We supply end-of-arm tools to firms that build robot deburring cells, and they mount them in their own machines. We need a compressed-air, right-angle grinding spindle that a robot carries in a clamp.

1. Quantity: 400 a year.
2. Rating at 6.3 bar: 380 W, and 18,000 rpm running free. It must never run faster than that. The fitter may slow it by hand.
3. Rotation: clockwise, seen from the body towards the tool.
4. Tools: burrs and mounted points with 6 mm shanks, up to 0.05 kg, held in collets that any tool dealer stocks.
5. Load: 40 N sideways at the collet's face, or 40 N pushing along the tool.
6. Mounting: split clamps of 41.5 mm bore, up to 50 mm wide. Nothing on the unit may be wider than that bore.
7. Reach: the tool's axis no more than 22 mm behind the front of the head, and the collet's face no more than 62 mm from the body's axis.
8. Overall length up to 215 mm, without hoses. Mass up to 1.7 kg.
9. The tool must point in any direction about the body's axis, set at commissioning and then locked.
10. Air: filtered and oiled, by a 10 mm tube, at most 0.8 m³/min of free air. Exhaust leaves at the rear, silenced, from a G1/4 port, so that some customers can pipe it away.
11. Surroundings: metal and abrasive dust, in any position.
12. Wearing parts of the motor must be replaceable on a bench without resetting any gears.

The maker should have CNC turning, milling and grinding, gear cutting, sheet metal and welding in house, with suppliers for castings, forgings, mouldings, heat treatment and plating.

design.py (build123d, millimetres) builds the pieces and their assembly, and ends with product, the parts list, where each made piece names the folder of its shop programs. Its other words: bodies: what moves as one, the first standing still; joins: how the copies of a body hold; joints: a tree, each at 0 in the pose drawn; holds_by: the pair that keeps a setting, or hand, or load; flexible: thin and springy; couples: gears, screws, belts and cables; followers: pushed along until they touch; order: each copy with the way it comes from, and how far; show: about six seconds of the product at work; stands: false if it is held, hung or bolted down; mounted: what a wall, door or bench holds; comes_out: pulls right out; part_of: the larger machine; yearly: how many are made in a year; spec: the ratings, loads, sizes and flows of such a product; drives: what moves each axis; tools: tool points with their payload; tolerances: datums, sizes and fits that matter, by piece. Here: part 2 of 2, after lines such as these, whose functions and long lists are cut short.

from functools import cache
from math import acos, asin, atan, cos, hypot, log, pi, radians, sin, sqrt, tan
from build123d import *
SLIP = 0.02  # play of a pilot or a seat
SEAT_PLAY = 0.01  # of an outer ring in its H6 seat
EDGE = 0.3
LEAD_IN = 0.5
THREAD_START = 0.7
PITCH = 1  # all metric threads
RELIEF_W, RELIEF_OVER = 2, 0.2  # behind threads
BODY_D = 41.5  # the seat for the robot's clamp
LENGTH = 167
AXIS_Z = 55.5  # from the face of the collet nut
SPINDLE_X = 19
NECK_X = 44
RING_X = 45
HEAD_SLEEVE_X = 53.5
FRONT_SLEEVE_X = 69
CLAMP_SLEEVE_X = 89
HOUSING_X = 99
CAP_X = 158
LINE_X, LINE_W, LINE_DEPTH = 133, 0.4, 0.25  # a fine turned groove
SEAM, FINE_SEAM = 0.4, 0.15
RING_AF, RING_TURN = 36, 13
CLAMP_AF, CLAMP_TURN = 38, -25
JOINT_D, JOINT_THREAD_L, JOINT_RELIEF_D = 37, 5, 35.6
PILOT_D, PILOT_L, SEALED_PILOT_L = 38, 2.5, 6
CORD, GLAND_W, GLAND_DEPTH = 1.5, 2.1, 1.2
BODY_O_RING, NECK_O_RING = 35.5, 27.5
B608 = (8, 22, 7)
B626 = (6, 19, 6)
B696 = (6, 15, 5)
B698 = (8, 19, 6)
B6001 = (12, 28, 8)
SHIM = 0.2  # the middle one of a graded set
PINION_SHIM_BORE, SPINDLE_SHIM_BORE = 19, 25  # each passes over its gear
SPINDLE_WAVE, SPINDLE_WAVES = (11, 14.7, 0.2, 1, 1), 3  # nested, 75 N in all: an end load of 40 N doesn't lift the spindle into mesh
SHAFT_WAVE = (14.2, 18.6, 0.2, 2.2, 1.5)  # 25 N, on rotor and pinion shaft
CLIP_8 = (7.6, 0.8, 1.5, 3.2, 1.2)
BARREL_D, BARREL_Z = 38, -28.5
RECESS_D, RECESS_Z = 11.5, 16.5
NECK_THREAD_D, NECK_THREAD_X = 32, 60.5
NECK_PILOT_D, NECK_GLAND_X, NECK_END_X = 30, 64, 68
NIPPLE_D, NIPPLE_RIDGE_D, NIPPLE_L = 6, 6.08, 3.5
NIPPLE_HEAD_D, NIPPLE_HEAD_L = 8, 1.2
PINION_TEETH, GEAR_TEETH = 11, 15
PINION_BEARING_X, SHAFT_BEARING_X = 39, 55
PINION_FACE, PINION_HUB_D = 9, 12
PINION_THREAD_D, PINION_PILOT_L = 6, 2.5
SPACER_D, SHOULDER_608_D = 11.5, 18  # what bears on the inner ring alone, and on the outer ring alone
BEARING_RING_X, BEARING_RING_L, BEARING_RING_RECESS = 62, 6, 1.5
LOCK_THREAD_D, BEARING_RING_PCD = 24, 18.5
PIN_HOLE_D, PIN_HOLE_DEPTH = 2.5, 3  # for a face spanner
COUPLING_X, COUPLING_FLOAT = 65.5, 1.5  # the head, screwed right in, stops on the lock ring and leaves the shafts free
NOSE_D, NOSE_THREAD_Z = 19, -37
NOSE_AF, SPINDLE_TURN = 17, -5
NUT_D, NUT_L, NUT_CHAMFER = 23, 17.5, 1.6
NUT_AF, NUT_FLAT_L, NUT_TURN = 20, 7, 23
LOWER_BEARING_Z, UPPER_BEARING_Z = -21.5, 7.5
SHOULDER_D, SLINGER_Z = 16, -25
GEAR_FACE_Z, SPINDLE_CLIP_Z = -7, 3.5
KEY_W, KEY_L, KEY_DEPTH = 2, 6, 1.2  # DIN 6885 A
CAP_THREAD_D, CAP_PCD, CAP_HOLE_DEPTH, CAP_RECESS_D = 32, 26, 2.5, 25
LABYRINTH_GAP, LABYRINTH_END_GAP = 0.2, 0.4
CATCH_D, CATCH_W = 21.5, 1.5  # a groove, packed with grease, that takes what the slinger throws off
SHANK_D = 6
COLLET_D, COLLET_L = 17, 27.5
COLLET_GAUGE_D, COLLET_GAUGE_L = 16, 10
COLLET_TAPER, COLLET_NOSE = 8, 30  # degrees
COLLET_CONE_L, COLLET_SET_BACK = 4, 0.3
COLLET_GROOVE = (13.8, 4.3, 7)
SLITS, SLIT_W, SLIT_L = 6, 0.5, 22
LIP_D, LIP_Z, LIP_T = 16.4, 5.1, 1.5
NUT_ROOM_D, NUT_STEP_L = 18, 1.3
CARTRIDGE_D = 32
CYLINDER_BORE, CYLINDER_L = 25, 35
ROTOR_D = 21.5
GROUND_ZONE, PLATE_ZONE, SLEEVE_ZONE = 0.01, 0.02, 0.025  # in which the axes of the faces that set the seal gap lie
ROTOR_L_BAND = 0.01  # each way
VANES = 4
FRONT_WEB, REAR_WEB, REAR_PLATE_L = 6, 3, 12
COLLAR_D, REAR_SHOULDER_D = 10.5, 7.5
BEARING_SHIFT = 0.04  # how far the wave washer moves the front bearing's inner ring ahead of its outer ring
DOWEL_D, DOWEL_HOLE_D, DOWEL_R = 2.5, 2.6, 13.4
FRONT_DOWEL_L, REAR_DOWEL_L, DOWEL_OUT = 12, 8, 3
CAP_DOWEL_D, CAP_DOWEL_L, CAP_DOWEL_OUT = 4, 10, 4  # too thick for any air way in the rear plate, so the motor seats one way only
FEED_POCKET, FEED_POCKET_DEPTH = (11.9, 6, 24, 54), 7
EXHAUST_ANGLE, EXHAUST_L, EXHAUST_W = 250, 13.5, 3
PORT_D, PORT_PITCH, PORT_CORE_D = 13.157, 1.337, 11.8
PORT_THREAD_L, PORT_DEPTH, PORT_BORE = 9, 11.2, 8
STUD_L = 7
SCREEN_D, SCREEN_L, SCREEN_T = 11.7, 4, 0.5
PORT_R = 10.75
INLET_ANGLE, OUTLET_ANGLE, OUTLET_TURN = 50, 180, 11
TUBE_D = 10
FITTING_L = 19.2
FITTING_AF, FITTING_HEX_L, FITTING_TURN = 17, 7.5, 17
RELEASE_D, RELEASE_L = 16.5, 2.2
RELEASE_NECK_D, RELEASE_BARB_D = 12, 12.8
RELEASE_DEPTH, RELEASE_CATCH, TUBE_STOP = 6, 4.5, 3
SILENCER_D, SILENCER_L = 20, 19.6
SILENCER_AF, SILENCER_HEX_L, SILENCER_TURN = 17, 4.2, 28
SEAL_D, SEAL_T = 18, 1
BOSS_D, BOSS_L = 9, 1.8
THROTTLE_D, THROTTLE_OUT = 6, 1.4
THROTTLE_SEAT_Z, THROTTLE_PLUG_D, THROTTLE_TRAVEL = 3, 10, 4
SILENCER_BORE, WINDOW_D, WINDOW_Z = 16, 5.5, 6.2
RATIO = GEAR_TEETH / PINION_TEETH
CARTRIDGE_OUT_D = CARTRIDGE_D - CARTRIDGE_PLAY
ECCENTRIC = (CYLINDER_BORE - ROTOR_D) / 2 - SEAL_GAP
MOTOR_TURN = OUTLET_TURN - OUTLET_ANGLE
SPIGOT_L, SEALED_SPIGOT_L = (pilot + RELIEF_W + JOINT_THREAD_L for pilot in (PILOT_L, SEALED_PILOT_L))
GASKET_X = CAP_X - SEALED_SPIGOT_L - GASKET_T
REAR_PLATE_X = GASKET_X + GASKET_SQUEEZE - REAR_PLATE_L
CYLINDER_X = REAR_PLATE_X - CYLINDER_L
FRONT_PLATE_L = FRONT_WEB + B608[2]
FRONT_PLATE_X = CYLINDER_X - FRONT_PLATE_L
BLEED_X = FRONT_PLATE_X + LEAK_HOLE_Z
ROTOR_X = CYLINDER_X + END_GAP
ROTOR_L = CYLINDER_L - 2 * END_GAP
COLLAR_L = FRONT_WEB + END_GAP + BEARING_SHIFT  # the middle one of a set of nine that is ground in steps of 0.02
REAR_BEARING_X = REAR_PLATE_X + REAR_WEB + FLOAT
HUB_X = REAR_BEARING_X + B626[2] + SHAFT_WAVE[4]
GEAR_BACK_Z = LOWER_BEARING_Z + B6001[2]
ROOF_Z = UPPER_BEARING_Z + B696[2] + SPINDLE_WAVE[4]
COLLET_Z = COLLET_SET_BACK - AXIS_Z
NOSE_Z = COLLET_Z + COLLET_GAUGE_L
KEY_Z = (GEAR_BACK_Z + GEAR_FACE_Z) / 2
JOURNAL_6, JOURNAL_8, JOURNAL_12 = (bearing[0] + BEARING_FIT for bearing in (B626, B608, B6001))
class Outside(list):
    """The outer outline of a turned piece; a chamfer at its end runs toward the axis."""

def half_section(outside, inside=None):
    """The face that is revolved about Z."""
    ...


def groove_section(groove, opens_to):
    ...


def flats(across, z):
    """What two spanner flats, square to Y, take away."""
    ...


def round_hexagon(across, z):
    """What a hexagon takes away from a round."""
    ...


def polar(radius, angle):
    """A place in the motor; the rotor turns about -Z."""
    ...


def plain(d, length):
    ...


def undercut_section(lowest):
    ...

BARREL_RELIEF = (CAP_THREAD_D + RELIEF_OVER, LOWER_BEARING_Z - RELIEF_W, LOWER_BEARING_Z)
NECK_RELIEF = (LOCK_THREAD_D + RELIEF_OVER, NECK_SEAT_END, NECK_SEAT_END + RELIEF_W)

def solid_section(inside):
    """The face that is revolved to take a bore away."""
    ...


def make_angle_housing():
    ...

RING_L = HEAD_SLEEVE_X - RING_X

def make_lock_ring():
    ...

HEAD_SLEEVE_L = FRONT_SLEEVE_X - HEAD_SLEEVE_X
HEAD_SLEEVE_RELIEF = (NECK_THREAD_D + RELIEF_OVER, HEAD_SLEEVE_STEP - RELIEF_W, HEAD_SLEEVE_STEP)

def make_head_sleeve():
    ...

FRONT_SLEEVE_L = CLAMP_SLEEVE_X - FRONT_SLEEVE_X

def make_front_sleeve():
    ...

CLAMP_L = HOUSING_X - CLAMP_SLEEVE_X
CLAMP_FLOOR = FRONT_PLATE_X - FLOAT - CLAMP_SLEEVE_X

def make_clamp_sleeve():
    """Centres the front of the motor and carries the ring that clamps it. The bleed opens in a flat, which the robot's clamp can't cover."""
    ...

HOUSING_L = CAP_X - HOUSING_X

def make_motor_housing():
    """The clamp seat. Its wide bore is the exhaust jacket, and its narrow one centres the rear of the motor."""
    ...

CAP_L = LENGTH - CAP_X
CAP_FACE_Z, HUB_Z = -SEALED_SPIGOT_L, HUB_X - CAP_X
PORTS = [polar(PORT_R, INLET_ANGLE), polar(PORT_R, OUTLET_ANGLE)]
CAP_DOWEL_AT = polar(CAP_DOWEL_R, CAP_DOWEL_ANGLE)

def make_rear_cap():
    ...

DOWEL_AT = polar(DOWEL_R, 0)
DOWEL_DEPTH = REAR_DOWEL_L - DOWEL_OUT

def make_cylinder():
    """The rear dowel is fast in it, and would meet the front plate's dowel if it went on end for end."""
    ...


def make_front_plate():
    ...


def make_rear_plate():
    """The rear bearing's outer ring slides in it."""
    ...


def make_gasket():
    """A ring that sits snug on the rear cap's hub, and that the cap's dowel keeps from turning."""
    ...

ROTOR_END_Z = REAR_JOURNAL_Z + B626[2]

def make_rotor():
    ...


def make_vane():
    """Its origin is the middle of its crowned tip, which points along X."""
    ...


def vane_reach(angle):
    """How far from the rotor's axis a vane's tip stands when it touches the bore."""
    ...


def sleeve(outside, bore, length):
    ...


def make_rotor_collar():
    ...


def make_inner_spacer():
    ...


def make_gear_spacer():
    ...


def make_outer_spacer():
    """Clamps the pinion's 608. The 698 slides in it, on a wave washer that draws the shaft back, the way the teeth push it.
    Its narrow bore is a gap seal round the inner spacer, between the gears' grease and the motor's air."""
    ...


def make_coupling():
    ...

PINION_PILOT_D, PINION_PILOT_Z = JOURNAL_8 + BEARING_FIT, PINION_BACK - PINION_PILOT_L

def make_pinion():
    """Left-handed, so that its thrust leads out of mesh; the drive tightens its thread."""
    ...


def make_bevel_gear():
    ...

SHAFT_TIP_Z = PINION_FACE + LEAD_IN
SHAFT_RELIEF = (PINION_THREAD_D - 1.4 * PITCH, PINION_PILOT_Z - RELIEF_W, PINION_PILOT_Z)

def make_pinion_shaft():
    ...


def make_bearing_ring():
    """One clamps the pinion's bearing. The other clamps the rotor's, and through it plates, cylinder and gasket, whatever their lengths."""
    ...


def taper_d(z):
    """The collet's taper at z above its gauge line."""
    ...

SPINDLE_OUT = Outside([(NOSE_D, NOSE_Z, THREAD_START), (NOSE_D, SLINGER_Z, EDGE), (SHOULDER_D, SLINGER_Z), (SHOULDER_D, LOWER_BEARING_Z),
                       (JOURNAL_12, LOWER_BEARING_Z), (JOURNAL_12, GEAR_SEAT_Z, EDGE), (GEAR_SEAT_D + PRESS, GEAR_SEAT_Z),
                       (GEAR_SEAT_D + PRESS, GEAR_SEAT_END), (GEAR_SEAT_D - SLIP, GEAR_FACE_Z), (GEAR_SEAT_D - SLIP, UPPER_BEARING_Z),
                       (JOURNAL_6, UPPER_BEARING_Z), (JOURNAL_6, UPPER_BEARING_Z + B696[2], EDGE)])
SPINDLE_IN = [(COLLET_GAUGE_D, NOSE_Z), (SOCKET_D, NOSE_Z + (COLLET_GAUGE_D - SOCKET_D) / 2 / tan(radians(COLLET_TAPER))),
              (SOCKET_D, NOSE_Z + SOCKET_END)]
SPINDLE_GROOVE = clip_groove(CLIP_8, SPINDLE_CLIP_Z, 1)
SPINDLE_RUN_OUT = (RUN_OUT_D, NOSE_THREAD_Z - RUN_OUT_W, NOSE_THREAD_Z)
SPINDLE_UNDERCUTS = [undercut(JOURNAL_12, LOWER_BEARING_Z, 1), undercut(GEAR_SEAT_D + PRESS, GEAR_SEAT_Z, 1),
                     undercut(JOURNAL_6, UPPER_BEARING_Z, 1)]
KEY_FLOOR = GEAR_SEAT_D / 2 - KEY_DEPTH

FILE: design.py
def make_spindle():
    with BuildPart() as spindle:
        revolve(half_section(SPINDLE_OUT), Axis.Z)
        revolve(solid_section(SPINDLE_IN), Axis.Z, mode=Mode.SUBTRACT)
        for groove in (SPINDLE_GROOVE, SPINDLE_RUN_OUT):
            revolve(groove_section(groove, NUT_D), Axis.Z, mode=Mode.SUBTRACT)
        for lowest in SPINDLE_UNDERCUTS:
            revolve(undercut_section(lowest), Axis.Z, mode=Mode.SUBTRACT)
        extrude(flats(NOSE_AF, NOSE_THREAD_Z), amount=BARREL_Z - NOSE_THREAD_Z, mode=Mode.SUBTRACT)
        with BuildSketch(Plane.YZ.offset(KEY_FLOOR)):
            with Locations((0, KEY_Z)):
                SlotOverall(KEY_L, KEY_W, rotation=90)
        extrude(amount=KEY_W, mode=Mode.SUBTRACT)
    return spindle.part


BEARING_CAP_L = LOWER_BEARING_Z - BARREL_Z
BEARING_CAP_OUT = Outside([(CAP_THREAD_D, 0, THREAD_START), (CAP_THREAD_D, BEARING_CAP_L - LEAD_IN, THREAD_START),
                           (B6001[1] - EDGE, BEARING_CAP_L - LEAD_IN), (B6001[1] - EDGE, BEARING_CAP_L)])
CAP_BORE, CAP_LIP_D = (d + 2 * LABYRINTH_GAP for d in (NOSE_D, SHOULDER_D))
CAP_LIP_Z = SLINGER_Z + LABYRINTH_END_GAP - BARREL_Z
CATCH_GROOVE = (CATCH_D, CAP_LIP_Z - CATCH_W, CAP_LIP_Z)
BEARING_CAP_IN = [(CAP_BORE, 0, EDGE), (CAP_BORE, CAP_LIP_Z), (CAP_LIP_D, CAP_LIP_Z), (CAP_LIP_D, BEARING_CAP_L - 2 * LEAD_IN),
                  (CAP_RECESS_D, BEARING_CAP_L - 2 * LEAD_IN), (CAP_RECESS_D, BEARING_CAP_L, EDGE)]


def make_bearing_cap():
    """Clamps the lower bearing's outer ring. Its lip reaches in between that bearing and the spindle's step: a labyrinth that touches
    nowhere, in which the step flings dust outward, and over which grease can't run inward"""
    with BuildPart() as cap:
        revolve(half_section(BEARING_CAP_OUT, BEARING_CAP_IN), Axis.Z)
        revolve(groove_section(CATCH_GROOVE, NOSE_D), Axis.Z, mode=Mode.SUBTRACT)
        with PolarLocations(CAP_PCD / 2, 2):
            Hole(PIN_HOLE_D / 2, CAP_HOLE_DEPTH)
    return cap.part


COLLET_FACE_D = COLLET_D - 2 * COLLET_CONE_L * tan(radians(COLLET_NOSE))
COLLET_OUT = Outside([(COLLET_FACE_D, 0), (COLLET_D, COLLET_CONE_L),
                      (COLLET_D, COLLET_GAUGE_L - (COLLET_D - COLLET_GAUGE_D) / 2 / tan(radians(COLLET_TAPER))),
                      (taper_d(COLLET_L - COLLET_GAUGE_L), COLLET_L, EDGE)])
COLLET_IN = plain(SHANK_D, COLLET_L)


def make_collet():
    """ISO 15488 size 16 for a 6 mm shank, slit from both ends."""
    with BuildPart() as collet:
        revolve(half_section(COLLET_OUT, COLLET_IN), Axis.Z)
        revolve(groove_section(COLLET_GROOVE, NUT_D), Axis.Z, mode=Mode.SUBTRACT)
        for z, turn in ((0, 0), (COLLET_L - SLIT_L, 180 / SLITS)):
            with BuildSketch(Plane.XY.offset(z)):
                with PolarLocations(0, SLITS // 2, start_angle=turn, angular_range=180):
                    Rectangle(NUT_D, SLIT_W)
            extrude(amount=SLIT_L, mode=Mode.SUBTRACT)
    return collet.part


NUT_MOUTH_D = COLLET_FACE_D - 2 * COLLET_SET_BACK * tan(radians(COLLET_NOSE))
NUT_CONE_L = COLLET_SET_BACK + COLLET_CONE_L
NUT_STEP_Z = LIP_Z + LIP_T + NUT_STEP_L
NUT_OUT = Outside([(NUT_D, 0, NUT_CHAMFER), (NUT_D, NUT_L, SEAM)])
NUT_IN = [(NUT_MOUTH_D, 0), (COLLET_D, NUT_CONE_L), (NUT_ROOM_D, NUT_CONE_L), (NUT_ROOM_D, LIP_Z), (LIP_D, LIP_Z),
          (LIP_D, LIP_Z + LIP_T, EDGE), (NUT_ROOM_D, LIP_Z + LIP_T), (NUT_ROOM_D, NUT_STEP_Z), (NOSE_D, NUT_STEP_Z), (NOSE_D, NUT_L, EDGE)]
NUT_LINE = (NUT_D - 2 * LINE_DEPTH, NUT_FLAT_L - LINE_W, NUT_FLAT_L)
NUT_RELIEF = (NOSE_D + RELIEF_OVER, NUT_STEP_Z, NUT_STEP_Z + RELIEF_W)


def make_collet_nut():
    """The collet's nose cone springs through the lip, which is concentric to keep the nut in balance; pushed aside and tilted, it comes out."""
    with BuildPart() as nut:
        revolve(half_section(NUT_OUT, NUT_IN), Axis.Z)
        revolve(groove_section(NUT_RELIEF, NUT_ROOM_D), Axis.Z, mode=Mode.SUBTRACT)
        revolve(groove_section(NUT_LINE, NUT_D + 1), Axis.Z, mode=Mode.SUBTRACT)
        extrude(flats(NUT_AF, 0), amount=NUT_FLAT_L, mode=Mode.SUBTRACT)
    return nut.part


# Bought parts

def ball_track(bearing, play=0):
    """The section of the room that the balls sweep."""
    bore, outside, width = bearing
    with BuildSketch(Plane.XZ) as track:
        with Locations(((bore + outside) / 4, width / 2)):
            Circle(0.14 * (outside - bore) + play)
    return track.sketch


def make_inner_ring(bearing):
    bore, outside, width = bearing
    with BuildPart() as ring:
        revolve(half_section([(bore + 0.32 * (outside - bore), z) for z in (0, width)], plain(bore, width)), Axis.Z)
        revolve(ball_track(bearing, SLIP), Axis.Z, mode=Mode.SUBTRACT)
    return ring.part


def make_outer_ring(bearing):
    bore, outside, width = bearing
    with BuildPart() as ring:
        revolve(half_section(Outside(plain(outside, width)), [(bore + 0.36 * (outside - bore), z) for z in (0, width)]), Axis.Z)
        revolve(ball_track(bearing), Axis.Z)
    return ring.part


def make_circlip(clip):
    groove, thickness, band, lug, eye = clip
    with BuildPart() as circlip:
        with BuildSketch():
            with Locations((-band / 4, 0)):
                Circle(groove / 2 + 0.75 * band)
            with Locations((groove / 2 + lug / 2 - 0.4, lug / 2), (groove / 2 + lug / 2 - 0.4, -lug / 2)):
                RectangleRounded(lug, lug, 1)
                Circle(eye / 2, mode=Mode.SUBTRACT)
            Circle(groove / 2, mode=Mode.SUBTRACT)
            Rectangle(groove + lug, 0.6, align=(Align.MIN, Align.CENTER), mode=Mode.SUBTRACT)
        extrude(amount=thickness)
    return circlip.part


def make_shim(bore, outside):
    with BuildPart() as shim:
        with BuildSketch():
            Circle(outside / 2)
            Circle(bore / 2, mode=Mode.SUBTRACT)
        extrude(amount=SHIM)
    return shim.part


def make_wave_washer(size):
    """Three waves."""
    bore, outside, thickness, free, _ = size

    def wave(d):
        return Edge.make_spline([Vector(*polar(d / 2, 15 * k), (free - thickness) * (1 - cos(k * pi / 4)) / 2) for k in range(24)],
                                periodic=True)

    with BuildPart() as washer:
        extrude(Face.make_surface_from_curves(wave(bore), wave(outside)), amount=thickness, dir=(0, 0, 1))
    return washer.part


def make_o_ring(bore):
    with BuildPart() as ring:
        Torus((bore + CORD) / 2, CORD / 2)
    return ring.part


def make_dowel(d, length):
    with BuildPart() as dowel:
        revolve(half_section(Outside([(d, 0, d / 10), (d, length, d / 10)])), Axis.Z)
    return dowel.part


def make_rear_dowel():
    """A spring pin to ISO 8752, as it sits in its hole, with its slot shut."""
    with BuildPart() as pin:
        revolve(half_section(Outside([(DOWEL_D, 0, 0.2), (DOWEL_D, REAR_DOWEL_L, 0.2)]), [(DOWEL_D - 1, z) for z in (0, REAR_DOWEL_L)]), Axis.Z)
    return pin.part


def make_key():
    with BuildPart() as key:
        with BuildSketch(Plane.YZ):
            SlotOverall(KEY_L, KEY_W, rotation=90)
        extrude(amount=KEY_W)
    return key.part


def make_grease_nipple():
    with BuildPart() as nipple:
        revolve(half_section(Outside([(NIPPLE_RIDGE_D, -NIPPLE_L, EDGE), (NIPPLE_RIDGE_D, 0), (NIPPLE_HEAD_D, 0),
                                      (NIPPLE_HEAD_D, NIPPLE_HEAD_L, EDGE)]),
                             [(0, -NIPPLE_L), (0, 0.3), (2, 0), (NIPPLE_D, NIPPLE_HEAD_L)]), Axis.Z)
    return nipple.part


def make_inlet_screen():
    with BuildPart() as screen:
        Cylinder(SCREEN_D / 2, SCREEN_L, align=(Align.CENTER, Align.CENTER, Align.MIN))
        with Locations((0, 0, SCREEN_L)):
            Hole(SCREEN_D / 2 - SCREEN_T, SCREEN_L - SCREEN_T)
        with GridLocations(1.8, 1.8, 4, 4):
            Box(1.5, 1.5, 2 * SCREEN_L, mode=Mode.SUBTRACT)
    return screen.part


def make_fitting():
    """Push-in fitting for a 10 mm tube; its origin is its seat on the cap."""
    over_corners, barrel = 1.1 * FITTING_AF, FITTING_AF - 0.1
    floor, catch = FITTING_L - RELEASE_DEPTH, FITTING_L - RELEASE_CATCH
    outside = Outside([(PORT_D, -STUD_L, THREAD_START), (PORT_D, 0), (over_corners, 0), (over_corners, FITTING_HEX_L - LEAD_IN),
                       (barrel, FITTING_HEX_L), (barrel, FITTING_L, EDGE)])
    inside = [(PORT_BORE, -STUD_L), (PORT_BORE, TUBE_STOP), (TUBE_D, TUBE_STOP), (TUBE_D, floor),
              (RELEASE_BARB_D, floor), (RELEASE_BARB_D, catch), (RELEASE_NECK_D, catch), (RELEASE_NECK_D, FITTING_L)]
    with BuildPart() as fitting:
        revolve(half_section(outside, inside), Axis.Z)
        extrude(round_hexagon(FITTING_AF, 0), amount=FITTING_HEX_L, mode=Mode.SUBTRACT)
    return fitting.part


def make_release_ring():
    stroke = 0.6
    outside = Outside([(RELEASE_NECK_D - 0.4, -RELEASE_DEPTH), (RELEASE_BARB_D, -RELEASE_CATCH), (RELEASE_NECK_D, -RELEASE_CATCH),
                       (RELEASE_NECK_D, stroke), (RELEASE_D, stroke, EDGE), (RELEASE_D, RELEASE_L, LEAD_IN)])
    with BuildPart() as ring:
        revolve(half_section(outside, [(TUBE_D, -RELEASE_DEPTH), (TUBE_D, RELEASE_L, LEAD_IN)]), Axis.Z)
    return ring.part


SILENCER_HEX_Z = SEAL_T + SILENCER_L
BOSS_Z = SILENCER_HEX_Z + SILENCER_HEX_L
THROTTLE_STOP_Z = SILENCER_HEX_Z - 3


def make_silencer_core():
    """Exhaust throttle with a sintered silencer; its origin is its seat on the cap."""
    over_corners, room, pilot_end = 1.14 * SILENCER_AF, THROTTLE_PLUG_D + 0.5, SEAL_T + 2
    outside = Outside([(PORT_D, -STUD_L, THREAD_START), (PORT_D, SEAL_T), (SILENCER_BORE, SEAL_T), (SILENCER_BORE, pilot_end),
                       (PORT_D, pilot_end), (PORT_D, SILENCER_HEX_Z), (over_corners, SILENCER_HEX_Z), (over_corners, BOSS_Z - LEAD_IN),
                       (SILENCER_AF - 0.2, BOSS_Z), (BOSS_D, BOSS_Z), (THROTTLE_D + 1, BOSS_Z + BOSS_L)])
    inside = [(PORT_BORE, -STUD_L), (PORT_BORE, THROTTLE_SEAT_Z), (room, THROTTLE_SEAT_Z), (room, THROTTLE_STOP_Z),
              (THROTTLE_D, THROTTLE_STOP_Z), (THROTTLE_D, BOSS_Z + BOSS_L)]
    with BuildPart() as core:
        revolve(half_section(outside, inside), Axis.Z)
        extrude(round_hexagon(SILENCER_AF, SILENCER_HEX_Z), amount=SILENCER_HEX_L, mode=Mode.SUBTRACT)
        with Locations(*[Plane((0, 0, WINDOW_Z), z_dir=way) for way in ((1, 0, 0), (0, 1, 0))]):
            Hole(WINDOW_D / 2)
    return core.part


def make_silencer_sleeve():
    return sleeve(SILENCER_D, SILENCER_BORE, SILENCER_L)


def make_silencer_seal():
    with BuildPart() as seal:
        revolve(half_section([(SEAL_D, 0), (SEAL_D, SEAL_T)], [(PORT_D, 0), (PORT_D, SEAL_T)]), Axis.Z)
    return seal.part


def make_throttle_screw():
    """Drawn wide open."""
    plug, end = THROTTLE_SEAT_Z + THROTTLE_TRAVEL, BOSS_Z + BOSS_L + THROTTLE_OUT
    with BuildPart() as screw:
        revolve(half_section(Outside([(2, plug - 2), (PORT_BORE - 0.2, plug), (THROTTLE_PLUG_D, plug), (THROTTLE_PLUG_D, THROTTLE_STOP_Z),
                                      (THROTTLE_D, THROTTLE_STOP_Z), (THROTTLE_D, end, SEAM)])), Axis.Z)
        with Locations((0, 0, end)):
            Box(2 * THROTTLE_D, 1, 2, mode=Mode.SUBTRACT)
    return screw.part


# Places

def on_axis(x, turn=0):
    """On the body axis at station x, with Z toward the rear; turn raises X from the near side, the way the rotor turns."""
    return Location(Plane((x, 0, AXIS_Z), x_dir=(0, -cos(radians(turn)), sin(radians(turn))), z_dir=(1, 0, 0)))


def on_spindle(z, turn=0):
    return Location((SPINDLE_X, 0, AXIS_Z + z), turn)


def in_port(angle, z, turn):
    x, y = polar(PORT_R, angle)
    return on_axis(LENGTH + z, MOTOR_TURN) * Location((x, y, 0), MOTOR_TURN - turn)


def thread(male, d, z0, z1, pitch=PITCH, at=(0, 0)):
    return {"male": male, "d": d, "pitch": pitch, "from": [*at, z0], "to": [*at, z1]}


def neck_thread(male, d, x0, x1):
    return {"male": male, "d": d, "pitch": PITCH, "from": [x0 - SPINDLE_X, 0, 0], "to": [x1 - SPINDLE_X, 0, 0]}


def joint_thread(male, seam, way, pilot=PILOT_L):
    start = seam + way * (pilot + RELIEF_W)
    return thread(male, JOINT_D, start, start + way * JOINT_THREAD_L)


PINION_TURN = -90 + 180 / PINION_TEETH - SPINDLE_TURN * RATIO
VANE_ANGLES = [(k + 0.5) * 360 / VANES for k in range(VANES)]
ROTOR_TURN = MOTOR_TURN + VANE_ANGLES[0]
GLAND_MIDDLE = PILOT_L + GLAND_W / 2
BODY_GLANDS = [HOUSING_X + GLAND_MIDDLE, CAP_X - GLAND_MIDDLE]
SHAFT_WAVES_X = [x - (SHAFT_WAVE[4] + SHAFT_WAVE[3]) / 2 for x in (HUB_X, SHAFT_BEARING_X)]
SPINDLE_WAVES_Z = [ROOF_Z - (SPINDLE_WAVE[4] + SPINDLE_WAVE[3]) / 2 + (k - (SPINDLE_WAVES - 1) / 2) * SPINDLE_WAVE[2]
                   for k in range(SPINDLE_WAVES)]
NUT_OFF = 360 * (NUT_L - AXIS_Z - NOSE_Z) / PITCH
THROTTLE_SHUT = 360 * THROTTLE_TRAVEL / PITCH

if __name__ == "__main__":
    inner_608, outer_608 = make_inner_ring(B608), make_outer_ring(B608)
    vane, circlip_8, body_o_ring, bearing_ring = make_vane(), make_circlip(CLIP_8), make_o_ring(BODY_O_RING), make_bearing_ring()
    wave_washer, shaft_wave_washer = make_wave_washer(SPINDLE_WAVE), make_wave_washer(SHAFT_WAVE)
    assembly = Compound(children=[
        on_axis(HOUSING_X) * make_motor_housing(),  # Motor housing-1
        on_spindle(0) * make_angle_housing(),  # Angle housing-1
        on_axis(RING_X, RING_TURN + 90) * make_lock_ring(),  # Lock ring-1
        on_axis(HEAD_SLEEVE_X) * make_head_sleeve(),  # Head sleeve-1
        on_axis(FRONT_SLEEVE_X) * make_front_sleeve(),  # Front sleeve-1
        on_axis(CLAMP_SLEEVE_X, CLAMP_TURN + 90) * make_clamp_sleeve(),  # Clamp sleeve-1
        on_axis(CAP_X, MOTOR_TURN) * make_rear_cap(),  # Rear cap-1
        *[on_axis(x) * body_o_ring for x in BODY_GLANDS],  # Body O-ring
        on_axis(NECK_GLAND_X + GLAND_W / 2) * make_o_ring(NECK_O_RING),  # Neck O-ring-1
        on_axis(CYLINDER_X, MOTOR_TURN) * make_cylinder(),  # Cylinder-1
        on_axis(FRONT_PLATE_X, MOTOR_TURN) * make_front_plate(),  # Front plate-1
        on_axis(REAR_PLATE_X, MOTOR_TURN) * make_rear_plate(),  # Rear plate-1
        on_axis(GASKET_X, MOTOR_TURN) * make_gasket(),  # Gasket-1
        on_axis(CYLINDER_X + DOWEL_OUT - FRONT_DOWEL_L, MOTOR_TURN) * Pos(DOWEL_AT) * make_dowel(DOWEL_D, FRONT_DOWEL_L),  # Front dowel-1
        on_axis(REAR_PLATE_X - DOWEL_DEPTH, MOTOR_TURN) * Pos(DOWEL_AT) * make_rear_dowel(),  # Rear dowel-1
        on_axis(CAP_X + CAP_FACE_Z - CAP_DOWEL_OUT, MOTOR_TURN) * Pos(CAP_DOWEL_AT) * make_dowel(CAP_DOWEL_D, CAP_DOWEL_L),  # Cap dowel-1
        on_axis(ROTOR_X, ROTOR_TURN) * make_rotor(),  # Rotor-1
        *[on_axis(CYLINDER_X + CYLINDER_L / 2, MOTOR_TURN + a) * Pos(vane_reach(a), 0) * vane for a in VANE_ANGLES],  # Vane
        on_axis(ROTOR_X - COLLAR_L) * make_rotor_collar(),  # Rotor collar-1
        *[on_axis(x) * inner_608 for x in (PINION_BEARING_X, FRONT_PLATE_X - BEARING_SHIFT)],  # Inner ring 608
        *[on_axis(x) * outer_608 for x in (PINION_BEARING_X, FRONT_PLATE_X)],  # Outer ring 608
        on_axis(REAR_BEARING_X) * make_inner_ring(B626),  # Inner ring 626-1
        on_axis(REAR_BEARING_X) * make_outer_ring(B626),  # Outer ring 626-1
        on_axis(SHAFT_BEARING_X) * make_inner_ring(B698),  # Inner ring 698-1
        on_axis(SHAFT_BEARING_X) * make_outer_ring(B698),  # Outer ring 698-1
        *[on_axis(x) * shaft_wave_washer for x in SHAFT_WAVES_X],  # Shaft wave washer
        on_axis(FRONT_PLATE_X - BEARING_SHIFT - CLIP_8[1]) * circlip_8,  # Circlip 8-1
        on_axis(COUPLING_X, ROTOR_TURN) * make_coupling(),  # Coupling-1
        on_axis(SPINDLE_X, ROTOR_TURN) * make_pinion_shaft(),  # Pinion shaft-1
        on_axis(SPINDLE_X, PINION_TURN) * make_pinion(),  # Pinion-1
        on_axis(PINION_BEARING_X + B608[2]) * make_inner_spacer(),  # Inner spacer-1
        on_axis(PINION_BEARING_X + B608[2]) * make_outer_spacer(),  # Outer spacer-1
        on_axis(PINION_BEARING_X - SHIM) * make_shim(PINION_SHIM_BORE, B608[1]),  # Pinion shim-1
        on_axis(BEARING_RING_X) * bearing_ring,  # Bearing ring-1
        on_axis(FRONT_PLATE_X) * Rot(180, 0, 0) * bearing_ring,  # Bearing ring-2
        on_spindle(0, SPINDLE_TURN) * make_spindle(),  # Spindle-1
        on_spindle(0, SPINDLE_TURN) * Rot(180, 0, 0) * make_bevel_gear(),  # Bevel gear-1
        on_spindle(KEY_Z, SPINDLE_TURN) * Pos(KEY_FLOOR, 0) * make_key(),  # Key-1
        on_spindle(GEAR_FACE_Z) * make_gear_spacer(),  # Gear spacer-1

        on_spindle(SPINDLE_CLIP_Z, 180) * circlip_8,  # Circlip 8-2
        on_spindle(LOWER_BEARING_Z) * make_inner_ring(B6001),  # Inner ring 6001-1
        on_spindle(LOWER_BEARING_Z) * make_outer_ring(B6001),  # Outer ring 6001-1
        on_spindle(UPPER_BEARING_Z) * make_inner_ring(B696),  # Inner ring 696-1
        on_spindle(UPPER_BEARING_Z) * make_outer_ring(B696),  # Outer ring 696-1
        on_spindle(GEAR_BACK_Z) * make_shim(SPINDLE_SHIM_BORE, B6001[1]),  # Spindle shim-1
        *[on_spindle(z) * wave_washer for z in SPINDLE_WAVES_Z],  # Wave washer
        on_spindle(BARREL_Z) * make_bearing_cap(),  # Bearing cap-1
        on_spindle(COLLET_Z, NUT_TURN) * make_collet(),  # Collet-1
        on_spindle(-AXIS_Z, NUT_TURN) * make_collet_nut(),  # Collet nut-1
        on_spindle(RECESS_Z) * make_grease_nipple(),  # Grease nipple-1
        in_port(INLET_ANGLE, -PORT_DEPTH, 0) * make_inlet_screen(),  # Inlet screen-1
        in_port(INLET_ANGLE, 0, FITTING_TURN) * make_fitting(),  # Push-in fitting-1
        in_port(INLET_ANGLE, FITTING_L, 0) * make_release_ring(),  # Release ring-1
        in_port(OUTLET_ANGLE, 0, SILENCER_TURN) * make_silencer_core(),  # Silencer core-1
        in_port(OUTLET_ANGLE, SEAL_T, 0) * make_silencer_sleeve(),  # Silencer sleeve-1
        in_port(OUTLET_ANGLE, 0, 0) * make_silencer_seal(),  # Silencer seal-1
        in_port(OUTLET_ANGLE, 0, OUTLET_TURN) * make_throttle_screw(),  # Throttle screw-1
    ])

STAINLESS = "stainless steel 303"
CASE_STEEL = "case-hardening steel 16MnCr5"
ALLOY_STEEL = "alloy steel 42CrMo4"
TURNING_STEEL = "free-cutting steel 11SMnPb30"
FITTING = "push-in fitting G1/4 with its sealing ring, for 10 mm tube, 10 bar"
SILENCER = "exhaust throttle valve with sintered silencer G1/4, 10 bar"
REARWARD, FORWARD, UP, DOWN = [1, 0, 0], [-1, 0, 0], [0, 0, 1], [0, 0, -1]


def made(folder, material, finish, *threads):
    return {"folder": folder, "material": material, "finish": finish, **({"threads": list(threads)} if threads else {})}


def put(copies, way, travel, **more):
    return {"put": copies if isinstance(copies, list) else [copies], "from": way, "travel": travel, **more}


def rings(size, number=1):
    return [f"Inner ring {size}-{number}", f"Outer ring {size}-{number}"]


def outward(angle):
    return list(on_axis(0, MOTOR_TURN + angle).x_axis.direction)


def in_motor(x, radius, angle):
    return list((on_axis(x, MOTOR_TURN) * Pos(polar(radius, angle))).position)


def spot(d, z):
    """A point of a turned piece, on the side that no port or hole breaks."""
    return [-d / 2, 0, z]


def held(d, z, size, **more):
    return {"at": spot(d, z), "size": size, **more}


product = {
    "name": "Pneumatic right-angle robot spindle, 380 W, 18,000 rpm",
    "yearly": 400,
    "pieces": {
        "Angle housing": made("angle_housing", ALLOY_STEEL, "blackened steel",
                              neck_thread(True, NECK_THREAD_D, NECK_THREAD_X, NECK_X + 1.5),
                              neck_thread(False, LOCK_THREAD_D, NECK_END_X, NECK_RELIEF[2]),
                              thread(False, CAP_THREAD_D, BARREL_Z, BARREL_RELIEF[1])),
        "Lock ring": made("lock_ring", STAINLESS, "stainless steel", thread(False, NECK_THREAD_D, RING_L, 1.5)),
        "Head sleeve": made("head_sleeve", STAINLESS, "stainless steel", thread(False, NECK_THREAD_D, 0, HEAD_SLEEVE_RELIEF[1]),
                            joint_thread(True, HEAD_SLEEVE_L, 1)),
        "Front sleeve": made("front_sleeve", STAINLESS, "stainless steel",
                             thread(False, JOINT_D, PILOT_L + RELIEF_W, FRONT_SLEEVE_L - PILOT_L - RELIEF_W)),
        "Clamp sleeve": made("clamp_sleeve", STAINLESS, "stainless steel", joint_thread(True, 0, -1),
                             joint_thread(True, CLAMP_L, 1, SEALED_PILOT_L), thread(False, LOCK_THREAD_D, -SPIGOT_L, CLAMP_FLOOR)),
        "Motor housing": made("motor_housing", STAINLESS, "stainless steel", joint_thread(False, 0, 1, SEALED_PILOT_L),
                              joint_thread(False, HOUSING_L, -1, SEALED_PILOT_L)),
        "Rear cap": made("rear_cap", STAINLESS, "stainless steel", joint_thread(True, 0, -1, SEALED_PILOT_L),
                         *[thread(False, PORT_D, CAP_L, CAP_L - PORT_THREAD_L, PORT_PITCH, port) for port in PORTS]),
        "Cylinder": made("cylinder", "bearing steel 100Cr6", "steel"),
        "Front plate": made("front_plate", "phosphor bronze", "bronze"),
        "Rear plate": made("rear_plate", "phosphor bronze", "bronze"),
        "Gasket": made("gasket", "card", "card"),
        "Rotor": made("rotor", CASE_STEEL, "steel"),
        "Vane": made("vane", "phenolic laminate", "#7a4a21 plastic"),
        "Rotor collar": made("rotor_collar", ALLOY_STEEL, "steel"),
        "Coupling": made("coupling", ALLOY_STEEL, "blackened steel"),
        "Pinion shaft": made("pinion_shaft", ALLOY_STEEL, "steel", thread(True, PINION_THREAD_D, SHAFT_TIP_Z, SHAFT_RELIEF[1])),
        "Pinion": made("pinion", CASE_STEEL, "steel", thread(False, PINION_THREAD_D, PINION_PILOT_Z - LEAD_IN, PINION_FACE)),
        "Inner spacer": made("inner_spacer", TURNING_STEEL, "steel"),
        "Outer spacer": made("outer_spacer", TURNING_STEEL, "steel"),
        "Bearing ring": made("bearing_ring", TURNING_STEEL, "blackened steel", thread(True, LOCK_THREAD_D, LEAD_IN, BEARING_RING_L)),
        "Spindle": made("spindle", ALLOY_STEEL, "blackened steel", thread(True, NOSE_D, NOSE_Z, SPINDLE_RUN_OUT[1])),
        "Bevel gear": made("bevel_gear", CASE_STEEL, "steel"),
        "Gear spacer": made("gear_spacer", TURNING_STEEL, "steel"),
        "Bearing cap": made("bearing_cap", TURNING_STEEL, "blackened steel", thread(True, CAP_THREAD_D, 0, BEARING_CAP_L - LEAD_IN)),
        "Collet nut": made("collet_nut", ALLOY_STEEL, "blackened steel", thread(False, NOSE_D, NUT_L, NUT_RELIEF[2])),
        "Collet": {"bought": f"spring collet ISO 15488 (ER16) for {SHANK_D} mm, run-out 0.01", "material": "spring steel", "finish": "steel"},
        **{f"{ring} ring {size}": {"bought": f"BEARING {size}"} for size in (608, 626, 696, 698, 6001) for ring in ("Inner", "Outer")},
        "Body O-ring": {"bought": f"ORING {BODY_O_RING}x{CORD}", "material": "rubber NBR"},
        "Neck O-ring": {"bought": f"ORING {NECK_O_RING}x{CORD}", "material": "rubber NBR"},
        "Front dowel": {"bought": f"ISO2338 {DOWEL_D}x{FRONT_DOWEL_L}"},
        "Rear dowel": {"bought": f"spring pin ISO 8752 {DOWEL_D} x {REAR_DOWEL_L}", "material": "spring steel", "finish": "blackened steel"},
        "Cap dowel": {"bought": f"ISO2338 {CAP_DOWEL_D}x{CAP_DOWEL_L}"},
        "Circlip 8": {"bought": "circlip DIN 471 8 x 0.8", "material": "spring steel", "finish": "blackened steel", "flexible": True},
        "Key": {"bought": "parallel key DIN 6885 A 2 x 2 x 6", "material": "steel C45", "finish": "steel"},
        "Pinion shim": {"bought": f"bearing shim {PINION_SHIM_BORE} x {B608[1]} x {SHIM}", "material": "spring steel", "finish": "steel"},
        "Spindle shim": {"bought": f"bearing shim {SPINDLE_SHIM_BORE} x {B6001[1]} x {SHIM}", "material": "spring steel",
                         "finish": "steel"},
        **{name: {"bought": "wave washer {} x {} x {}".format(*size), "material": "spring steel", "finish": "blackened steel", "flexible": True}
           for name, size in (("Wave washer", SPINDLE_WAVE), ("Shaft wave washer", SHAFT_WAVE))},
        "Grease nipple": {"bought": "flush grease nipple DIN 3405, drive-in 6 mm", "material": "steel", "finish": "zinc steel"},
        "Inlet screen": {"bought": "wire mesh strainer cup for G1/4", "material": "stainless steel 304", "finish": "stainless steel"},
        "Push-in fitting": {"bought": FITTING, "material": "brass", "finish": "nickel",
                            "threads": [thread(True, PORT_D, 0, -STUD_L, PORT_PITCH)]},
        "Release ring": {"bought": FITTING, "material": "acetal (POM)", "finish": "black plastic"},
        "Silencer core": {"bought": SILENCER, "material": "aluminium", "finish": "aluminium",
                          "threads": [thread(True, PORT_D, 0, -STUD_L, PORT_PITCH),
                                      thread(False, THROTTLE_D, BOSS_Z + BOSS_L, THROTTLE_STOP_Z)]},
        "Silencer sleeve": {"bought": SILENCER, "material": "sintered stainless steel", "finish": "#8e8c92 paint", "grams": 13},
        "Silencer seal": {"bought": SILENCER, "material": "PA6", "finish": "black plastic"},
        "Throttle screw": {"bought": SILENCER, "material": "brass", "finish": "nickel",
                           "threads": [thread(True, THROTTLE_D, BOSS_Z + BOSS_L + THROTTLE_OUT, THROTTLE_STOP_Z)]},
    },
    "bodies": {
        "body": ["Motor housing-1"],
        "spindle": ["Spindle-1", "Bevel gear-1", "Key-1", "Gear spacer-1", "Circlip 8-2", "Inner ring 6001-1", "Inner ring 696-1"],
        "chuck": ["Collet nut-1", "Collet-1"],
        # Rotor and pinion shaft are two shafts, each in its own bearings, that the floating coupling turns as one
        "rotor": ["Rotor-1", "Rotor collar-1", "Inner ring 608-2", "Inner ring 626-1", "Circlip 8-1", "Coupling-1",
                  "Pinion shaft-1", "Pinion-1", "Inner spacer-1", "Inner ring 608-1", "Inner ring 698-1"],
        **{f"vane {k + 1}": [f"Vane-{k + 1}"] for k in range(VANES)},
        "throttle": ["Throttle screw-1"],
    },
    "joins": [
        ["Inner ring 608-2", "Rotor-1", "press"], ["Inner ring 626-1", "Rotor-1", "press"],
        ["Inner ring 608-1", "Pinion shaft-1", "press"], ["Inner ring 698-1", "Pinion shaft-1", "press"],
        ["Inner ring 6001-1", "Spindle-1", "press"], ["Inner ring 696-1", "Spindle-1", "press"], ["Bevel gear-1", "Spindle-1", "press"],
        ["Circlip 8-1", "Rotor-1", "snap"], ["Circlip 8-2", "Spindle-1", "snap"], ["Collet-1", "Collet nut-1", "snap"],
        ["Front dowel-1", "Front plate-1", "press"], ["Rear dowel-1", "Cylinder-1", "press"], ["Cap dowel-1", "Rear cap-1", "press"],
        ["Grease nipple-1", "Angle housing-1", "press"], ["Release ring-1", "Push-in fitting-1", "snap"],
        ["Pinion-1", "Pinion shaft-1", "glue"], ["Bearing ring-1", "Angle housing-1", "glue"], ["Bearing ring-2", "Clamp sleeve-1", "glue"],
        ["Bearing cap-1", "Angle housing-1", "glue"], ["Head sleeve-1", "Front sleeve-1", "glue"],
        ["Front sleeve-1", "Clamp sleeve-1", "glue"], ["Rear cap-1", "Motor housing-1", "glue"],
    ],
    # The chain that keeps the rotor off the bore and off the plates
    "tolerances": {
        "Motor housing": {"datums": [spot(BODY_D - 1.5, 0), spot(PILOT_D, PILOT_L)],
                          "features": [held(PILOT_D, PILOT_L, "H7"),
                                       held(CARTRIDGE_D, REAR_PLATE_X - HOUSING_X, "H7", position=SLEEVE_ZONE, ra=0.8)]},
        "Clamp sleeve": {"datums": [spot(BODY_D - 1.5, CLAMP_L), spot(PILOT_D - SLIP, CLAMP_L + 1)],
                         "features": [held(PILOT_D - SLIP, CLAMP_L + 1, "h7"),
                                      *[held(CARTRIDGE_D, z, "H7", position=SLEEVE_ZONE, ra=0.8) for z in (0, CLAMP_L)]]},
        "Cylinder": {"datums": [spot(CARTRIDGE_D - 2, 0), spot(CARTRIDGE_OUT_D, CYLINDER_L / 4)],
                     "features": [held(CARTRIDGE_OUT_D, CYLINDER_L / 4, "h6"),
                                  held(CYLINDER_BORE + 2 * ECCENTRIC, CYLINDER_L / 4, "H6", position=GROUND_ZONE, ra=0.4)]},
        "Front plate": {"datums": [spot(CARTRIDGE_D - 2, FRONT_PLATE_L), spot(CARTRIDGE_OUT_D, B608[2] / 2)],
                        "features": [held(CARTRIDGE_OUT_D, B608[2] / 2, "h6", ra=0.8),
                                     held(B608[1] + SEAT_PLAY, B608[2] / 2, "H6", position=PLATE_ZONE, ra=0.8)]},
        "Rear plate": {"datums": [spot(CARTRIDGE_D - 2, 0), spot(CARTRIDGE_OUT_D, REAR_PLATE_L / 2)],
                       "features": [held(CARTRIDGE_OUT_D, REAR_PLATE_L / 2, "h6", ra=0.8),
                                    held(B626[1] + SEAT_PLAY, REAR_PLATE_L / 2, "H6", position=PLATE_ZONE, ra=0.8)]},
        "Rotor": {"datums": [[*polar(COLLAR_D / 2 - 0.5, VANE_ANGLES[0]), 0], spot(JOURNAL_8, -COLLAR_L)],
                  "features": [{"at": [*polar(ROTOR_D / 2, VANE_ANGLES[0]), ROTOR_L / 2], "size": "h6", "position": GROUND_ZONE, "ra": 0.4},
                               held(JOURNAL_6, ROTOR_END_Z - B626[2] / 2, "h6", position=GROUND_ZONE),
                               {"at": [*polar(ROTOR_D / 3, VANE_ANGLES[0]), ROTOR_L], "place": ROTOR_L_BAND}]},
    },
    "joints": [
        {"name": "spindle", "type": "hinge", "on": "body", "moves": "spindle", "at": [SPINDLE_X, 0, AXIS_Z + LOWER_BEARING_Z],
         "axis": DOWN},
        {"name": "collet nut", "type": "screw", "on": "spindle", "moves": "chuck", "at": [SPINDLE_X, 0, AXIS_Z + NOSE_Z], "axis": DOWN,
         "pitch": PITCH, "range": [0, NUT_OFF], "comes_out": True, "holds_by": ["Collet-1", "Spindle-1"]},
        {"name": "rotor", "type": "hinge", "on": "body", "moves": "rotor", "at": [FRONT_PLATE_X, 0, AXIS_Z], "axis": FORWARD},
        *[{"name": f"vane {k + 1}", "type": "slide", "on": "rotor", "moves": f"vane {k + 1}",
           "at": in_motor(CYLINDER_X + CYLINDER_L / 2, ROTOR_D / 2, a), "axis": outward(a),
           "range": [vane_reach(0) - vane_reach(a), vane_reach(180) - vane_reach(a)], "holds_by": "load"}
          for k, a in enumerate(VANE_ANGLES)],
        {"name": "throttle", "type": "screw", "on": "body", "moves": "throttle", "at": in_motor(LENGTH + BOSS_Z, PORT_R, OUTLET_ANGLE),
         "axis": FORWARD, "pitch": PITCH, "range": [0, THROTTLE_SHUT], "holds_by": ["Throttle screw-1", "Silencer core-1"]},
    ],
    "couples": [{"follows": "rotor", "drive": "spindle", "ratio": RATIO, "between": ["Pinion-1", "Bevel gear-1"]}],
    # Air from the lift groove, then centrifugal force, press the vanes on the bore; they have no springs
    "followers": [{"joint": f"vane {k + 1}", "between": [f"Vane-{k + 1}", "Cylinder-1"], "toward": 1} for k in range(VANES)],
    # Supply: oiled air at 6.3 bar, 0.71 m3/min at most, by a 10 x 8 tube. Start valve and dump valve belong to the cell.
    # The spindle has no cable, board, sensor or brake.
    # One cell takes 1.4 cm3 and expands it to 2.1. The motor has no governor, and uses more air idling than cutting: as it speeds up, the
    # orifice lowers the inlet to 4 bar and the nozzle raises the exhaust to 2.2, until no torque is left. With the throttle wide open the
    # spindle runs free at 17,900 rpm on 0.70 m3/min when well oiled (vane friction 0.05), and at 16,000 when nearly dry (0.10);
    # the throttle can only slow it. It gives 0.41 N m, 390 W, at 9,000 rpm on 0.56 m3/min, and over 0.8 N m at stall.
    "drives": [{"joint": "spindle", "by": ["Cylinder-1", "Rotor-1"], "rated": 0.4, "peak": 0.8, "speed": 18000 * 6, "brake": False}],
    "tools": [{"on": "Collet-1", "at": [SPINDLE_X, 0, 0], "payload_kg": 0.05}],
    # Tightening in N m: sleeves and rear cap 50, lock ring 30, bearing cap and collet nut 20, the pinion's bearing ring 15,
    # the motor's bearing ring (1.7 kN, against 0.5 kN of air) and the pinion 6.
    # For service the head comes off, the motor's bearing ring is slackened, the clamp sleeve is unscrewed, and the motor slides out.
    "order": [
        {"group": "motor", "steps": [
            {"put": ["Rotor-1"]},
            put("Rotor collar-1", FORWARD, 30),  # chosen by gauging the front bearing in its plate, under 25 N
            {"group": "front plate", "steps": [{"put": ["Front plate-1"]}, put("Front dowel-1", REARWARD, 15),
                                               put(rings(608, 2), FORWARD, 15)]},
            put("@front plate", FORWARD, 30),
            put("Circlip 8-1", FORWARD, 15),
            *[put(f"Vane-{k + 1}", outward(a), 12) for k, a in enumerate(VANE_ANGLES)],
            {"group": "cylinder", "steps": [{"put": ["Cylinder-1"]}, put("Rear dowel-1", REARWARD, 10)]},
            put("@cylinder", REARWARD, 50),
            put("Rear plate-1", REARWARD, 20),
            put(rings(626), REARWARD, 15)]},  # pressed home to its shoulder
        {"group": "body", "steps": [
            {"put": ["Motor housing-1"]},
            {"group": "cap", "steps": [{"put": ["Rear cap-1"]}, put("Cap dowel-1", FORWARD, 10), put("Body O-ring-2", FORWARD, 18),
                                       put("Gasket-1", FORWARD, 8), put("Shaft wave washer-1", FORWARD, 5)]},
            put("@cap", REARWARD, 20),
            put("@motor", FORWARD, 60),  # turned by its front plate until it drops onto the cap's dowel
            {"group": "clamp", "steps": [{"put": ["Clamp sleeve-1"]}, put("Body O-ring-1", REARWARD, 15)]},
            put("@clamp", FORWARD, 45),
            put("Bearing ring-2", FORWARD, 15),  # the clamped motor must turn freely by hand
            put("Front sleeve-1", FORWARD, 20),
            put("Head sleeve-1", FORWARD, 15),
            put("Coupling-1", FORWARD, 40)]},
        {"put": ["@body"]},
        {"group": "head", "steps": [
            {"put": ["Angle housing-1"]},
            put("Grease nipple-1", UP, 10),
            {"group": "pinion", "steps": [
                {"put": ["Pinion shaft-1"]},
                put(rings(698), FORWARD, 40),
                put("Inner spacer-1", FORWARD, 35),
                put("Shaft wave washer-2", FORWARD, 35),
                put("Outer spacer-1", FORWARD, 40),
                put(rings(608, 1), FORWARD, 25),
                put("Pinion-1", FORWARD, 15),
                put("Pinion shim-1", FORWARD, 15)]},  # chosen beforehand, from the seat's depth and the set's mounting distance
            put("@pinion", REARWARD, 45),
            put("Bearing ring-1", REARWARD, 20),
            *[put(f"Wave washer-{k}", DOWN, 45) for k in range(SPINDLE_WAVES, 0, -1)],
            {"group": "spindle", "steps": [
                {"put": ["Spindle-1"]},
                put("Bearing cap-1", UP, 45),
                put(rings(6001), UP, 40),
                put("Key-1", list(on_spindle(0, SPINDLE_TURN).x_axis.direction), 15),
                put("Bevel gear-1", UP, 30),
                put("Gear spacer-1", UP, 25),
                put("Circlip 8-2", UP, 12),
                put(rings(696), UP, 10),
                put("Spindle shim-1", UP, 30)]},
            put("@spindle", DOWN, 45),  # the bearing cap draws it in
            put("Lock ring-1", REARWARD, 40),
            put("Neck O-ring-1", REARWARD, 20)]},
        put("@head", FORWARD, 30),
        put("Inlet screen-1", REARWARD, 15),
        put(["Push-in fitting-1", "Release ring-1"], REARWARD, 15),
        put(["Silencer core-1", "Silencer sleeve-1", "Silencer seal-1", "Throttle screw-1"], REARWARD, 35),
        {"group": "chuck", "steps": [{"put": ["Collet nut-1"]}, put("Collet-1", UP, 20)]},
        put("@chuck", DOWN, 25),
    ],
    "show": [{"move": {"spindle": 180}, "seconds": 1.5}, {"move": {"spindle": 1620}, "seconds": 3.5, "steady": True},
             {"move": {"spindle": 1800}, "seconds": 1}],
    "stands": False,
    "mounted": ["Motor housing-1"],
    "part_of": "robot deburring cell",
    "spec": {
        "grams": 1520,
        "size": [195, 41.5, 77],
        "mates": [["Rear cap-1", "G1/4"]],
        "loads": [{"on": "Collet-1", "newtons": 40, "way": REARWARD, "at": [SPINDLE_X, 0, 0]}, {"joint": "spindle", "newton_metres": 0.8},
                  {"in": "Cylinder-1", "bar": 6.3}],
        "flows": [
            {"of": "air", "bar": 6.3, "in": in_motor(LENGTH + FITTING_L, PORT_R, INLET_ANGLE),
             "out": in_motor(CYLINDER_X + 3, FEED_POCKET[0] + 1, 40)},
            {"of": "air", "bar": 2.2, "in": in_motor(CYLINDER_X + CYLINDER_L / 2, 12.3, EXHAUST_ANGLE - 50),
             "out": in_motor(LENGTH + 12, PORT_R - (PORT_D + SILENCER_BORE) / 4, OUTLET_ANGLE),
             "open": {"throttle": 0}, "shut": {"throttle": THROTTLE_SHUT}},
            {"of": "air", "bar": 0.05, "in": in_motor(BLEED_X, SHOULDER_608_D / 2 - 1.5, 0),
             "out": in_motor(BLEED_X, CLAMP_AF / 2 - 0.5, CLAMP_TURN + 180 - MOTOR_TURN)},
        ],
    },
}
